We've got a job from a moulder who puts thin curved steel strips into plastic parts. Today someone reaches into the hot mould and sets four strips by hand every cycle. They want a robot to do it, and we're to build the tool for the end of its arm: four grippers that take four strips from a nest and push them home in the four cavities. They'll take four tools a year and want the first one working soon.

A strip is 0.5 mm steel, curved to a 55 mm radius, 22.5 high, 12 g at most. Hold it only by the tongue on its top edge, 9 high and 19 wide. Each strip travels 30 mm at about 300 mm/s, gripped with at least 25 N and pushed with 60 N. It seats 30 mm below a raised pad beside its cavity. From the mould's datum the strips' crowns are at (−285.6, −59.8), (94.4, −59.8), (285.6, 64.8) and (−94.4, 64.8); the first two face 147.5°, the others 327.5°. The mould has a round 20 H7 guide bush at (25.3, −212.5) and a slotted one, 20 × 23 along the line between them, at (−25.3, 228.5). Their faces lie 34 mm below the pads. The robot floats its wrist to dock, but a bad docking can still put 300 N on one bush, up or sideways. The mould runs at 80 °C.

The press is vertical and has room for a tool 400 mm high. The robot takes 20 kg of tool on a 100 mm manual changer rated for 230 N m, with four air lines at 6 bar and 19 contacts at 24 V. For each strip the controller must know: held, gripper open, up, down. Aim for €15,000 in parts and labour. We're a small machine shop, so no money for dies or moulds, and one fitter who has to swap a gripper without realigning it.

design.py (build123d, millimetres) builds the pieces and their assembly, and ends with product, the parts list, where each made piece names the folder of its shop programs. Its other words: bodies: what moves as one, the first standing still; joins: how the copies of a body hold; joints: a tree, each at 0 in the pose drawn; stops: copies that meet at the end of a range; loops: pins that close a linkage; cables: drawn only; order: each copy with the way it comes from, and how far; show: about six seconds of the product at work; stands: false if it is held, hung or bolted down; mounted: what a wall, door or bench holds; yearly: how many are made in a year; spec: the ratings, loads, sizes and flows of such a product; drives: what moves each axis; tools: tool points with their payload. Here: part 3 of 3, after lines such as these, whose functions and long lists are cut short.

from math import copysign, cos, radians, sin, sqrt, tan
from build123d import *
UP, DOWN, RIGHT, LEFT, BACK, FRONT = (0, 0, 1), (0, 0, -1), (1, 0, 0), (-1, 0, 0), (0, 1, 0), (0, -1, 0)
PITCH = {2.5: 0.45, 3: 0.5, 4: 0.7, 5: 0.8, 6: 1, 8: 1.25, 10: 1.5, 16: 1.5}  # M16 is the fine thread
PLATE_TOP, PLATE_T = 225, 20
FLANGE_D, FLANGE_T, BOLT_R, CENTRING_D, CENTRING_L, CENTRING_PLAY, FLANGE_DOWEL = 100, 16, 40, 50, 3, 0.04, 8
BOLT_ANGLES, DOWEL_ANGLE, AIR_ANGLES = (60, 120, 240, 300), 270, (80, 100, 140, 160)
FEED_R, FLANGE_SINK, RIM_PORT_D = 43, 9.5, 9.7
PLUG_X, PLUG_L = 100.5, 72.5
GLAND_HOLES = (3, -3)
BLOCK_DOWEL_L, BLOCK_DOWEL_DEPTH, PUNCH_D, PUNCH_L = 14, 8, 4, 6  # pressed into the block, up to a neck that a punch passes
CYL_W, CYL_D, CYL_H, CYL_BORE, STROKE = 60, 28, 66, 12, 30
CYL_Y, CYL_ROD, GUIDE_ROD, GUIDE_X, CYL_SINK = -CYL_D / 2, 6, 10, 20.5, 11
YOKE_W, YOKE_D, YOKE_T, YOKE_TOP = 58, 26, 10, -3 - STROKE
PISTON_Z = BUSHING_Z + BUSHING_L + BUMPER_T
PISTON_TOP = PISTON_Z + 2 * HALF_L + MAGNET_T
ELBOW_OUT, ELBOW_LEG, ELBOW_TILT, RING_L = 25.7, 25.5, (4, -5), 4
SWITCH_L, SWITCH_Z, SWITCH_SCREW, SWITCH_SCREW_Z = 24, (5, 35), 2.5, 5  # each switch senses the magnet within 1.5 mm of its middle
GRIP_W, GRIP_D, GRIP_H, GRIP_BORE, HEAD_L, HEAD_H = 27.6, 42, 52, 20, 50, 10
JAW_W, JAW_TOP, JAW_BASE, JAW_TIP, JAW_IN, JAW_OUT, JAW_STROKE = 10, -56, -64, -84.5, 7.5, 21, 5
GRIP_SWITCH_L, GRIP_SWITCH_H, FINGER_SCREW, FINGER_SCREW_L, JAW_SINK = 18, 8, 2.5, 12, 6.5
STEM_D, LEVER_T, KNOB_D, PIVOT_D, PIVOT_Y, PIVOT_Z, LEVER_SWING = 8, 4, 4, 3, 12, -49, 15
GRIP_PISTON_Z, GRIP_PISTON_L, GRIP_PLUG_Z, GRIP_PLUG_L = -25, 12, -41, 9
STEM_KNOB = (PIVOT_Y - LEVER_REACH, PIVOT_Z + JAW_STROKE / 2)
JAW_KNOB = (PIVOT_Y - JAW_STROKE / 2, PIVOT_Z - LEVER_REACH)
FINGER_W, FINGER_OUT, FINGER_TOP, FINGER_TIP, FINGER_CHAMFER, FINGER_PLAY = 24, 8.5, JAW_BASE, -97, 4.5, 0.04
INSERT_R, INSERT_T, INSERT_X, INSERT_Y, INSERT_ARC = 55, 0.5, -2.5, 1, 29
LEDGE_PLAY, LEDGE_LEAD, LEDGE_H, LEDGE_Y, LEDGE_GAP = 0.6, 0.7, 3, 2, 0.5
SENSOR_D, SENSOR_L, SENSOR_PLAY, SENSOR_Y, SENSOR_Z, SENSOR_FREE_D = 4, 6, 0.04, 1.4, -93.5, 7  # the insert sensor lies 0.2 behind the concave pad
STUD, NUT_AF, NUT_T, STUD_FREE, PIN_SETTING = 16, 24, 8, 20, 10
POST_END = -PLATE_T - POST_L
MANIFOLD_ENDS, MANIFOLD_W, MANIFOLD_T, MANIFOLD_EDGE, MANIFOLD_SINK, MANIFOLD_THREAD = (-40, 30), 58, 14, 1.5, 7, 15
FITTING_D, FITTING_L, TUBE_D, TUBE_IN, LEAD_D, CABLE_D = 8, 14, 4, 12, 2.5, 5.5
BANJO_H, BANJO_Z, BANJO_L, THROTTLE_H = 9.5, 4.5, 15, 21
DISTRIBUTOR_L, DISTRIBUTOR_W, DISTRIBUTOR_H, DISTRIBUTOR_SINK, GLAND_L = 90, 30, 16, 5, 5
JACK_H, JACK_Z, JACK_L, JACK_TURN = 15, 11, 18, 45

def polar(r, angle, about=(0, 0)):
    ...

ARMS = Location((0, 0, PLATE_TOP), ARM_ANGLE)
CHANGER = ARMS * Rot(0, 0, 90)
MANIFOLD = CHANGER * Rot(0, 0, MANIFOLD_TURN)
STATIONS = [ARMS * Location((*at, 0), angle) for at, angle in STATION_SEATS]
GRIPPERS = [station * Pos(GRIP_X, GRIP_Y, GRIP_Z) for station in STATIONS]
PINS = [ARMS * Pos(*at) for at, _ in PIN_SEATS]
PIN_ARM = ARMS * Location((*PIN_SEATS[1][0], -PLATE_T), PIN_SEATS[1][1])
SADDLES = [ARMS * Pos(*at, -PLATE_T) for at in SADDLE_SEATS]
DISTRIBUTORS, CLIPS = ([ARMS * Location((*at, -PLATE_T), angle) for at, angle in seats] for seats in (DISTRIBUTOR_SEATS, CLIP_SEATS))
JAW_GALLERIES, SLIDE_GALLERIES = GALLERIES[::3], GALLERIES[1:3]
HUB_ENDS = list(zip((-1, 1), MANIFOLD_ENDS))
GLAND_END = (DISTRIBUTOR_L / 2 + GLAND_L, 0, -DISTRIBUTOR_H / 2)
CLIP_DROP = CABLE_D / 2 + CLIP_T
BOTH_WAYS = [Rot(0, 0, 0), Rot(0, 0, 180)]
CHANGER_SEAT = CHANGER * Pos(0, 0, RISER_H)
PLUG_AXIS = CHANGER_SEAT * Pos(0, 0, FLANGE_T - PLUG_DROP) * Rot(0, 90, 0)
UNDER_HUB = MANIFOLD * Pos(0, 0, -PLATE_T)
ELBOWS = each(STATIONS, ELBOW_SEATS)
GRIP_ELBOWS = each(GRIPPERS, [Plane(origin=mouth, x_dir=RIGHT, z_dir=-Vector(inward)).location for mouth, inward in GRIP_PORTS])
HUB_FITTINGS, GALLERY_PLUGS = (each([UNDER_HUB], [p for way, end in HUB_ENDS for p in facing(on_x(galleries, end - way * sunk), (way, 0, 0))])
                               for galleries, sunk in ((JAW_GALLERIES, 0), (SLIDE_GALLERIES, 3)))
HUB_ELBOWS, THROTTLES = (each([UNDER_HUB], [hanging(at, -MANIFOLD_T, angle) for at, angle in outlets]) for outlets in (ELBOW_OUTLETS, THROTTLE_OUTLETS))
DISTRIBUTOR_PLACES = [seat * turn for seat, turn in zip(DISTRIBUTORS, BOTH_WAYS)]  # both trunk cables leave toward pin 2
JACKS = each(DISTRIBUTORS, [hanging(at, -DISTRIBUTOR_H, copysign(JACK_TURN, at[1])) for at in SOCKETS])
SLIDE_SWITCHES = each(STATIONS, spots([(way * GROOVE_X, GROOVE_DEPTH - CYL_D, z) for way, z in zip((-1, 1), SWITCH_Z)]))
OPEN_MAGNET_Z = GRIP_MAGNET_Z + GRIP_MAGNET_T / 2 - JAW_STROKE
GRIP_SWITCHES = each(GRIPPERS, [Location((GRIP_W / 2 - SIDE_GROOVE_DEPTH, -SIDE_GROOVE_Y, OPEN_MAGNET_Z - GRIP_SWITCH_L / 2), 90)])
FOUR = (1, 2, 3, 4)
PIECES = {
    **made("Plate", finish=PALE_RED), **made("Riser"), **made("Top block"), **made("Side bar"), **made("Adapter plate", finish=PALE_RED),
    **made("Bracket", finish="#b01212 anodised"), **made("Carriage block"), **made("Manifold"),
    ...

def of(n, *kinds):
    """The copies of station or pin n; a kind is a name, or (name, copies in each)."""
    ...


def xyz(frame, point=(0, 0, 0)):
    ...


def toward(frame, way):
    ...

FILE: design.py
CYLINDER_FIXED = ["Cylinder body", ("Guide bush", 4), ("Wiper", 2), "Rod bushing", "Rod seal", "Bushing seal", "Circlip", ("Port plug", 2)]
CYLINDER_MOVING = ["Piston rod", ("Piston half", 2), "Piston magnet", ("Piston seal", 2), ("Bumper", 2), "Piston nut", ("Guide rod", 2), "Yoke", ("Rod screw", 3)]
GRIPPER_FIXED = ["Gripper body", "Guide head", ("Pivot pin", 2), "Chamber plug", "Plug seal", "Stem seal", "Gripper bumper"]
GRIPPER_PISTON = ["Gripper piston", "Gripper piston seal", "Gripper magnet", "Stem", "Cross pin"]
CARRIED = ["Adapter plate", ("Yoke screw", 4), ("Yoke sleeve", 2), ("Adapter screw", 4), ("Adapter dowel", 2), "Bracket", "Stop pin", ("Stop screw", 2),
           ("Gripper screw", 2), ("Gripper sleeve", 2), ("Gripper elbow", 2), "Grip switch", "Carriage", "Carriage block", ("Carriage screw", 4), ("Link screw", 2)]

BODIES, JOINTS, LOOPS, END_STOPS, DRIVES, JOINS = {"frame": ["Plate-1"]}, [], [], [], [], []
PRESSURE = 0.6  # N/mm2

for n, station, gripper in zip(FOUR, STATIONS, GRIPPERS):
    slide, grip = f"slide {n}", f"grip {n}"
    BODIES[slide] = of(n, *CYLINDER_MOVING, *CARRIED, *GRIPPER_FIXED) + of(8 + n, "Switch screw")
    BODIES[grip] = of(n, *GRIPPER_PISTON)
    BODIES[f"insert {n}"] = of(n, "Insert")
    JOINTS += [{"name": slide, "type": "slide", "on": "frame", "moves": slide, "at": xyz(station, (0, CYL_Y, YOKE_TOP)), "axis": UP, "range": [0, STROKE]},
               {"name": grip, "type": "slide", "on": slide, "moves": grip, "at": xyz(gripper, (0, 0, GRIP_PISTON_Z)), "axis": DOWN, "range": [0, JAW_STROKE]}]
    for side, flip, names, k in zip("ab", BOTH_WAYS, (["Concave finger", "Insert sensor"], ["Convex finger"]), (2 * n - 1, 2 * n)):
        frame, lever, jaw = gripper * flip, f"lever {n}{side}", f"jaw {n}{side}"
        BODIES[lever] = of(k, "Lever")
        BODIES[jaw] = of(k, "Jaw", ("Finger screw", 2)) + of(n, *names)
        pin = toward(frame, RIGHT)
        JOINTS += [{"name": lever, "type": "hinge", "on": slide, "moves": lever, "at": xyz(frame, (0, PIVOT_Y, PIVOT_Z)), "axis": pin, "range": [0, 2 * LEVER_SWING]},
                   {"name": jaw, "type": "slide", "on": slide, "moves": jaw, "at": xyz(frame, (0, JAW_KNOB[0], JAW_BASE)), "axis": toward(frame, BACK), "range": [0, JAW_STROKE]}]
        LOOPS += [{"type": "slot", "between": [grip, lever], "at": xyz(frame, (0, *STEM_KNOB)), "axis": pin, "along": toward(frame, BACK)},
                  {"type": "slot", "between": [jaw, lever], "at": xyz(frame, (0, *JAW_KNOB)), "axis": pin, "along": UP}]
    # Air pressure pinches the insert between both fingers; once they open, the mould holds it and the fingers draw away
    JOINTS += [{"name": f"insert {n}", "type": "slide", "on": slide, "moves": f"insert {n}", "at": xyz(gripper, (INSERT_X, INSERT_Y, FINGER_TIP)), "axis": DOWN,
                "range": [-LEDGE_PLAY, STROKE], "comes_out": True, "after": {grip: JAW_STROKE}, "holds_by": of(n, "Concave finger", "Insert")}]
    lower, upper = of(n, ("Bumper", 2))
    # The insert stops the closing jaws, with 1 mm of the piston's travel to spare
    END_STOPS += [{"joint": slide, "at": 0, "between": [lower, *of(n, "Rod bushing")]}, {"joint": slide, "at": STROKE, "between": [upper, *of(n, "Cylinder body")]},
                  {"joint": grip, "at": JAW_STROKE, "between": of(n, "Gripper piston", "Gripper bumper")}]
    # Rated: the rod side at 6 bar; peak: the full bore; both before friction. Two throttles on the manifold set each slide's speed
    DRIVES += [{"joint": joint, "by": of(n, *by), "rated": round(PRESSURE * 0.785 * (bore ** 2 - rod ** 2)), "peak": round(PRESSURE * 0.785 * bore ** 2), "speed": speed}
               for joint, by, bore, rod, speed in ((slide, ("Cylinder body", "Piston rod"), CYL_BORE, CYL_ROD, 300), (grip, ("Gripper body", "Gripper piston"), GRIP_BORE, STEM_D, 100))]
    JOINS += [[dowel, host, "press"] for kind, host in (("Block dowel", f"Top block-{n}"), ("Bar dowel", f"Top block-{n}"), ("Adapter dowel", f"Bracket-{n}")) for dowel in of(n, (kind, 2))]
    JOINS += [[*of(n, "Insert sensor", "Concave finger"), "glue"]]
    # The cylinder comes with these in place; its maker bonds or clips the bumpers on
    JOINS += [[part, f"Cylinder body-{n}", "press"] for part in of(n, ("Guide bush", 4), ("Wiper", 2))]
    JOINS += [[bumper, half, "glue"] for bumper, half in zip((lower, upper), of(n, ("Piston half", 2)))]

for n, pin in zip((1, 2), PINS):
    setting, lock, turns = f"pin {n}", f"lock nut {n}", 360 * PIN_SETTING / PITCH[STUD]
    BODIES[setting], BODIES[lock] = of(n, "Stud", "Sleeve nut", "Pin sleeve", "Pin tip"), of(n, "Post nut")
    screw = {"type": "screw", "at": xyz(pin, (0, 0, POST_END)), "axis": UP, "pitch": PITCH[STUD]}
    # These are the setting's ranges; no stop ends them, and pin and nut can be screwed right off
    JOINTS += [{"name": setting, "on": "frame", "moves": setting, **screw, "range": [-turns, turns], "after": {lock: -turns}, "holds_by": of(n, "Post nut", "Pin post")},
               {"name": lock, "on": setting, "moves": lock, **screw, "range": [-turns, 0]}]
    JOINS += [[dowel, "Plate-1", "press"] for dowel in of(n, ("Post dowel", 2))]

JOINS += [["Flange dowel-1", "Plate-1", "press"], ["Flange dowel-2", "Riser-1", "press"]]


def put(names, way, travel, frame=Location()):
    return {"put": names, "from": toward(frame, way), "travel": travel}


def station_steps(n):
    """A station is built on the bench, slid over its pad and lowered onto its dowels; four screws from above free it again.

    For a new gripper the station stays on the plate: with the four carriage screws and the four cylinder screws out, cylinder and hand
    draw off to the front and leave the adapter's screws open. The centring sleeves bring them back to the same place.
    """
    here = STATIONS[n - 1]

    def fit(way, travel, *kinds):
        return put(of(n, *kinds), way, travel, here)

    hand = [{"put": of(n, *GRIPPER_FIXED, *GRIPPER_PISTON, ("Lever", 2), ("Jaw", 2))},
            fit(DOWN, 40, "Convex finger"), put(of(2 * n, ("Finger screw", 2)), FRONT, 25, here),
            {"group": f"finger {n}", "steps": [{"put": of(n, "Concave finger")}, fit(BACK, 10, "Insert sensor")]},
            put([f"@finger {n}"], DOWN, 40), put(of(2 * n - 1, ("Finger screw", 2)), BACK, 25, here),
            put(of(2 * n - 1, "Gripper elbow"), FRONT, 10, here), put(of(2 * n, "Gripper elbow"), BACK, 10, here), fit(UP, 10, ("Gripper sleeve", 2)),
            fit(UP, 120, "Bracket"), fit(UP, 35, ("Gripper screw", 2)), fit(UP, 20, ("Adapter dowel", 2)), fit(DOWN, 30, "Stop pin"), fit(FRONT, 30, ("Stop screw", 2))]
    guide = [{"put": of(n, "Side bar")}, fit(RIGHT, 20, "Rail"), fit(RIGHT, 30, ("Rail screw", 2)), fit(DOWN, 75, "Carriage")]
    steps = [{"put": of(n, *CYLINDER_FIXED, *CYLINDER_MOVING)},
             fit(DOWN, 10, ("Yoke sleeve", 2)), fit(DOWN, 20, "Adapter plate"), fit(DOWN, 30, ("Yoke screw", 4)),
             {"group": f"hand {n}", "steps": hand}, put([f"@hand {n}"], DOWN, 30), fit(UP, 125, ("Adapter screw", 4)),
             {"put": of(n, "Grip switch"), "path": [(0, 0, GRIP_SWITCH_L / 2 - OPEN_MAGNET_Z + 1), toward(here, (15, 0, 0))]}, put(of(8 + n, "Switch screw"), RIGHT, 10, here),
             fit(BACK, 10, ("Cylinder sleeve", 2)), fit(BACK, 20, "Top block"), fit(FRONT, 45, ("Cylinder screw", 4)),
             fit(DOWN, 15, ("Block dowel", 2)), fit(LEFT, 20, ("Bar dowel", 2)),
             {"group": f"guide {n}", "steps": guide}, put([f"@guide {n}"], LEFT, 100, here), fit(LEFT, 50, ("Bar screw", 2)),
             # The carriage block goes on last; the slide is run from end to end before its six screws are drawn tight
             fit(BACK, 50, "Carriage block"), fit(BACK, 60, ("Link screw", 2)), fit(RIGHT, 50, ("Carriage screw", 4)),
             *[put(of(k, "Elbow stud", "Elbow body", "Release ring"), RIGHT, 15, here) for k in (2 * n - 1, 2 * n)],
             fit(UP, 70, ("Slide switch", 2)), fit(FRONT, 10, ("Switch screw", 2))]
    lift = BLOCK_DOWEL_L - BLOCK_DOWEL_DEPTH + 2
    return [{"group": f"station {n}", "steps": steps}, {"put": [f"@station {n}"], "path": [(0, 0, lift), toward(here, (0, -90, 0))]}, fit(UP, 70, ("Block screw", 4))]


def pin_steps(n):
    """Both nuts are locked last, with the tips in the bushes of a gauge plate."""
    return [put(of(n, ("Post dowel", 2)), DOWN, 25), put(of(n, "Pin post"), DOWN, 25), put(of(n, ("Post screw", 4)), DOWN, 30),
            put(of(n, "Stud"), DOWN, 70), put(of(n, "Post nut"), DOWN, 90), put(of(n, "Sleeve nut"), DOWN, 60),
            put(of(n, "Pin sleeve"), DOWN, 50), put(of(n, "Pin tip"), DOWN, 35)]


SEALS = of(1, ("Hub seal", 12))
# Every screw and both pin tips go in with medium thread locker. Tubes and leads are laid before saddles and clips go on
ORDER = [
    {"put": ["Plate-1"]}, put(["Flange dowel-1", *SEALS[:4]], UP, 20), put(["Riser-1"], UP, 25), put(of(1, ("Riser screw", 4)), DOWN, 40),
    put(["Flange dowel-2", *SEALS[4:8]], UP, 20),
    {"group": "changer", "steps": [{"put": ["Changer half-1"]}, *[put([f"Rim plug-{k}"], (*polar(1, a), 0), 10, CHANGER) for k, a in zip(FOUR, AIR_ANGLES)],
                                   put(["Contact module-1", "Contact field-1", "Receptacle-1"], RIGHT, 20, CHANGER), put(of(1, ("Module screw", 2)), RIGHT, 50, CHANGER)]},
    put(["@changer"], UP, 30), put(of(1, ("Changer screw", 4)), UP, 35),
    {"group": "manifold", "steps": [{"put": ["Manifold-1"]},
                                    *[put(of(n, ("Manifold fitting", 2), ("Gallery plug", 2)), way, 15, MANIFOLD) for n, way in ((1, LEFT), (2, RIGHT))],
                                    put(SEALS[8:] + of(1, ("Manifold sleeve", 2)), UP, 10)]},
    put(["@manifold"], DOWN, 20), put(of(1, ("Manifold screw", 2)), DOWN, 50), put(of(1, ("Manifold elbow", 4), ("Throttle", 8)), DOWN, 25),
    put(of(1, ("Distributor", 2)), DOWN, 20), put(of(1, ("Distributor screw", 4)), DOWN, 30),
    *pin_steps(1), *pin_steps(2), *[step for n in FOUR for step in station_steps(n)],
    put(of(1, ("Saddle", 2), ("Cable clip", 3)), DOWN, 20), put(of(1, ("Saddle screw", 4), ("Clip screw", 3)), DOWN, 30), put(of(1, ("Switch plug", 16)), DOWN, 20),
    put(["Plug-1"], RIGHT, 20, CHANGER), put(of(1, ("Insert", 4)), DOWN, 20)]

# Cable ties bind each lead to a tube beside it, and each bundle to its saddle
# Air: 6 bar from valves on the robot, behind a soft-start valve, through the changer, riser and plate into the manifold; 4 mm tube from there.
#   gallery 1  jaws open     to the front elbow of each gripper      gallery 2  slides up    to the lower elbow of each cylinder
#   gallery 3  slides down   to the upper elbow of each cylinder     gallery 4  jaws closed  to the rear elbow of each gripper
#   Each of the eight slide tubes starts at a throttle of its own, which meters in and out: no slide takes another's air, or leaps from vented lines.
# Supply: one rail, 24 V DC at 0.16 A (0.3 A with all outputs on), fused at 1 A in the robot's controller, through contact module and plug
#   (pole 1 plus, pole 2 minus) and two ten-core trunk cables to the distributors: one for stations 1 and 4, one for 2 and 3.
#   Poles 3 to 18 bring sixteen PNP signals back to the controller's inputs, each on a three-core lead with a screw-locked M8 plug.
#   For each station: slide down and slide up (slide switches), jaws open (grip switch), insert held (insert sensor).
#   The insert sensor is on only while steel lies within 0.6 of the concave pad: not with the jaws closed empty, nor on a reversed insert, whose crown stands 1.7 off.
# The tool has no motor, brake, encoder or fan. The emergency stop is the robot's: it drops the valves, and the jaws' valve holds its pressure.

# A station's lines: tubes for slide up, slide down, jaws open and jaws closed; leads for slide down, slide up, jaws open and insert held
# The two free bends of each line near the hub, and the first trunk cable's way past the manifold, in the frame of the long arms
HUB_WAYS = {
    1: [((-125, -1, -33), (-78, -19, -29)), ((-133, 12, -32), (-89, -15, -43)), ((-155, 0, -28), (-137, -8, -24)), ((-152, 10, -33), (-96, -43, -38)),
        ((-105, -15, -33), (-64, -45, -42)), ((-114, -28, -31), (-44, -59, -43)), ((-150, 1, -45), (-103, -69, -50)), ((-148, 0, -30), (-105, -50, -36))],
    2: [((93, 7, -38), (65, 23, -44)), ((94, 10, -33), (58, 14, -37)), ((133, -26, -72), (102, 17, -47)), ((75, -11, -72), (61, -5, -51)),
        ((107, -16, -23), (38, 86, -42)), ((108, -1, -32), (47, 84, -57)), ((117, 6, -56), (78, 102, -33)), ((95, -2, -54), (70, 111, -40))],
    3: [((106, 22, -32), (43, 27, -38)), ((127, 9, -28), (64, 20, -37)), ((124, 44, -31), (98, 52, -30)), ((149, 13, -29), (82, 16, -25)),
        ((156, 22, -25), (56, 65, -45)), ((82, 55, -36), (44, 75, -43)), ((156, 29, -39), (107, 81, -47)), ((153, 26, -32), (87, 97, -51))],
    4: [((-97, -4, -37), (-75, -16, -44)), ((-70, -10, -45), (-58, -27, -47)), ((-131, 10, -71), (-86, -43, -33)), ((-93, 9, -78), (-64, -36, -51)),
        ((-79, -14, -23), (-49, -60, -37)), ((-102, -4, -36), (-38, -76, -54)), ((-122, 13, -63), (-83, -90, -39)), ((-91, -7, -55), (-69, -100, -40))]}
# The first trunk cable crosses under the manifold between the two rows of throttles, away from the carriage blocks
TRUNK_WAYS = [(-71, -30, -36), (-59, -26, -58), (12, 7, -50), (35, 43, -47)]
# Places in a saddle, across and down from the plate; and the sockets of an outer and an inner station's leads
LANES = [(-1, 2.3), (-5.4, 2.3), (5.6, 6.8), (-5.6, 6.8), (2.9, 2), (6, 2), (1.7, 6.8), (-1.7, 6.8)]
OUTER_SOCKETS, INNER_SOCKETS = (4, 5, 0, 1), (6, 7, 2, 3)


def line(d, finish, corners):
    """A tube or lead through corners (body, place), each rounded to three diameters."""
    points = [place.position for _, place in corners]
    ways = [(b - a).normalized() for a, b in zip(points, points[1:])]
    through = [(corners[0][0], points[0], ways[0])]
    for (body, _), at, before, after in zip(corners[1:], points[1:], ways, ways[1:]):
        reach = 3 * d * tan(radians(before.get_angle(after)) / 2) + 0.3
        through += [(body, at - before * reach, before), (body, at + after * reach, after)]
    through.append((corners[-1][0], points[-1], ways[-1]))
    return {"d": d, "finish": finish, "through": [[body, [round(v, 2) for v in at], [round(v, 3) for v in way]] for body, at, way in through]}


def along(body, frame, *points):
    return [(body, frame * Pos(*p)) for p in points]


def line_starts(n):
    """The corners of a station's eight lines on the station itself."""
    here, gripper, slide, starts = STATIONS[n - 1], GRIPPERS[n - 1], f"slide {n}", []
    for k, (bend, *drop) in enumerate(((12.4, 72.8, 14, 2.5), (15, 76.6, 16.6, 32))):
        starts.append(along("frame", ELBOWS[2 * n - 2 + k], (0, ELBOW_LEG - TUBE_IN, ELBOW_OUT), (0, ELBOW_LEG + bend, ELBOW_OUT))
                      + along("frame", here, drop, (*drop[:2], -PLATE_T - (4 if n % 2 else 7))))
    for k, out in enumerate((29, 43)):
        starts.append(along(slide, GRIP_ELBOWS[2 * n - 2 + k], (BANJO_L - TUBE_IN, 0, BANJO_Z), (out, 0, BANJO_Z)))
    for k, y in enumerate((-5, -8.5)):
        top, side = CYL_H + 8, CYL_W / 2 + 4
        starts.append(along("frame", SLIDE_SWITCHES[2 * n - 2 + k], (0, -2.5, SWITCH_L), (0, -2.5, top - SWITCH_Z[k]))
                      + along("frame", here, (side, y, top), (side, y, -PLATE_T - 3), (side + 16, y, -PLATE_T - 3)))
    starts.append(along(slide, GRIP_SWITCHES[n - 1], (0, -GRIP_SWITCH_H, GRIP_SWITCH_L - 3), (0, -GRIP_SWITCH_H - 16, GRIP_SWITCH_L - 3)))
    # The insert sensor's lead bows with the jaw, climbs between leg and gripper, and runs out under the shelf
    left, back = -GRIP_W / 2 - 4, GRIP_D / 2 + 4
    starts.append(along(f"jaw {n}a", gripper, (0, SENSOR_Y + SENSOR_L, SENSOR_Z), (0, back, SENSOR_Z))
                  + along(slide, gripper, (left, back, SENSOR_Z), (left, back, -3), (GRIP_W / 2 + 16, back, -3)))
    return starts


def line_ends(n):
    """Their last corners, on the manifold and in a distributor."""
    half, row = int(n in (2, 3)), n % 2

    def into_banjo(place, lead=12):
        return along("frame", place, (BANJO_L + lead, 0, BANJO_Z), (BANJO_L - TUBE_IN, 0, BANJO_Z))

    ends = [into_banjo(THROTTLES[4 * half + 2 * row + k], 3.5 if row else 12) for k in (0, 1)]
    if row:
        way, end = HUB_ENDS[half]
        ends = [along("frame", UNDER_HUB, (end + way * 16, copysign(3.6, y), -MANIFOLD_T - BANJO_Z)) + corners for (y, _), corners in zip(SLIDE_GALLERIES, ends)]
        ends += [along("frame", HUB_FITTINGS[2 * half + k], (0, 0, FITTING_L + 11), (0, 0, FITTING_L - TUBE_IN)) for k in (0, 1)]
    else:
        ends += [into_banjo(HUB_ELBOWS[2 * half + k]) for k in (0, 1)]
    return ends + [along("frame", JACKS[8 * half + k], (JACK_L + 8, 0, JACK_Z), (JACK_L - 3, 0, JACK_Z)) for k in (OUTER_SOCKETS if row else INNER_SOCKETS)]


def station_lines(n):
    """All the corners of each line. An outer station's lines pass a saddle, and an inner station's two moving leads a clip."""
    half, lines = int(n in (2, 3)), []
    for k, (corners, (across, down), (first, second), end) in enumerate(zip(line_starts(n), LANES, HUB_WAYS[n], line_ends(n))):
        if n % 2:
            corners += along("frame", SADDLES[half] * BOTH_WAYS[1 - half], (20, across, -down), (-14, across, -down))
        corners += along(corners[-1][0], ARMS, first)
        if not n % 2 and k > 5:
            corners += along("frame", CLIPS[half], *[(x, 1.3 * (13 - 2 * k), -CLIP_DROP) for x in (14, -12)])
        lines.append(corners + along("frame", ARMS, second) + end)
    return lines


def trunk(k, way):
    """From a distributor's gland up through the outer hole of pin arm 2 to the plug."""
    gland = along("frame", DISTRIBUTOR_PLACES[k], Vector(GLAND_END) - (GLAND_L, 0, 0), Vector(GLAND_END) + (19, 0, 0))
    return gland + way + along("frame", PLUG_AXIS, *[(0, GLAND_HOLES[k], PLUG_X + PLUG_L + out) for out in (27, -6)])


TRUNKS = [trunk(0, along("frame", ARMS, *TRUNK_WAYS) + along("frame", CLIPS[2], (14, 0, -CLIP_DROP), (-65, 0, -CLIP_DROP)) + along("frame", PIN_ARM, (58, -6, -CLIP_DROP))), trunk(1, [])]
CABLES = [line(*((TUBE_D, "#dde6ec plastic") if k < 4 else (LEAD_D, "#8a8c8e plastic")), corners) for n in FOUR for k, corners in enumerate(station_lines(n))]
CABLES += [line(CABLE_D, "#8a8c8e plastic", corners) for corners in TRUNKS]


def air(start, end, bore):
    return {"of": "air", "bar": round(10 * PRESSURE), "in": start, "out": end, "bore": bore}


# From the changer's face to an outlet of the manifold; from each of a station's four elbows to its side of the piston
BANJO_MOUTH = (BANJO_L - 2, 0, BANJO_Z)
FLOWS = [air(xyz(CHANGER_SEAT, (*polar(FEED_R, a), FLANGE_T - 3)), xyz(outlet, BANJO_MOUTH), 2) for a, outlet in zip(AIR_ANGLES, (HUB_ELBOWS[0], *THROTTLES[:2], HUB_ELBOWS[1]))]
FLOWS += [air(xyz(ELBOWS[k], (0, ELBOW_LEG - 4, ELBOW_OUT)), xyz(STATIONS[0], (x, CYL_Y, z)), 1) for k, (x, z) in enumerate(((5.65, PISTON_Z - 1), (0, PISTON_TOP + STROKE)))]
FLOWS += [air(xyz(GRIP_ELBOWS[k], BANJO_MOUTH), xyz(GRIPPERS[0], (0, 8.5, z)), 1) for k, z in enumerate((GRIP_PISTON_Z + GRIP_PISTON_L, GRIP_PISTON_Z - 2))]


def everywhere(**moves):
    return {f"{joint} {n}": value for joint, value in moves.items() for n in FOUR}


product = {
    "name": "Four-station insert-loading tool",
    "yearly": 4,
    "pieces": PIECES, "bodies": BODIES, "joins": JOINS, "joints": JOINTS, "loops": LOOPS, "stops": END_STOPS, "drives": DRIVES,
    "tools": [{"on": f"Concave finger-{n}", "at": xyz(gripper, (INSERT_X, INSERT_Y, FINGER_TIP)), "payload_kg": 0.012} for n, gripper in zip(FOUR, GRIPPERS)],
    "cables": CABLES, "order": ORDER,
    "show": [{"move": everywhere(slide=STROKE), "seconds": 1}, {"move": everywhere(slide=0), "seconds": 1},
             {"move": everywhere(grip=JAW_STROKE), "seconds": 0.8}, {"move": everywhere(slide=STROKE, insert=STROKE), "seconds": 1.2},
             {"move": everywhere(slide=0, insert=0), "seconds": 1.2}, {"move": everywhere(grip=0), "seconds": 0.8}],
    "stands": False, "mounted": ["Changer half-1"],
    "spec": {"grams": 17000, "volts": 24, "flows": FLOWS, "mates": [["Riser-1", "PCD 80"]],
             "work": [{"drive": "slide 1", "by": "fluid", "out": "slide 1", "travel": STROKE, "newtons": 60, "rated": DRIVES[0]["peak"]},
                      {"drive": "grip 1", "by": "fluid", "out": "jaw 1a", "travel": JAW_STROKE, "newtons": 25, "rated": DRIVES[1]["rated"]}],
             # Docking, at its worst: the shoulders land on the mould, and the tips pull the wrist into line. The robot lets its wrist float for this;
             # were it stiff, the 1 mm that a tip's lead-in catches would spring arm and pin with 150 N
             "loads": [{"on": "Pin sleeve-1", "newtons": 300, "way": UP}, {"on": "Pin tip-1", "newtons": 300, "way": RIGHT},
                       {"on": "Convex finger-1", "newtons": DRIVES[0]["peak"], "way": UP}, {"in": "Manifold-1", "bar": 10 * PRESSURE}]},
}
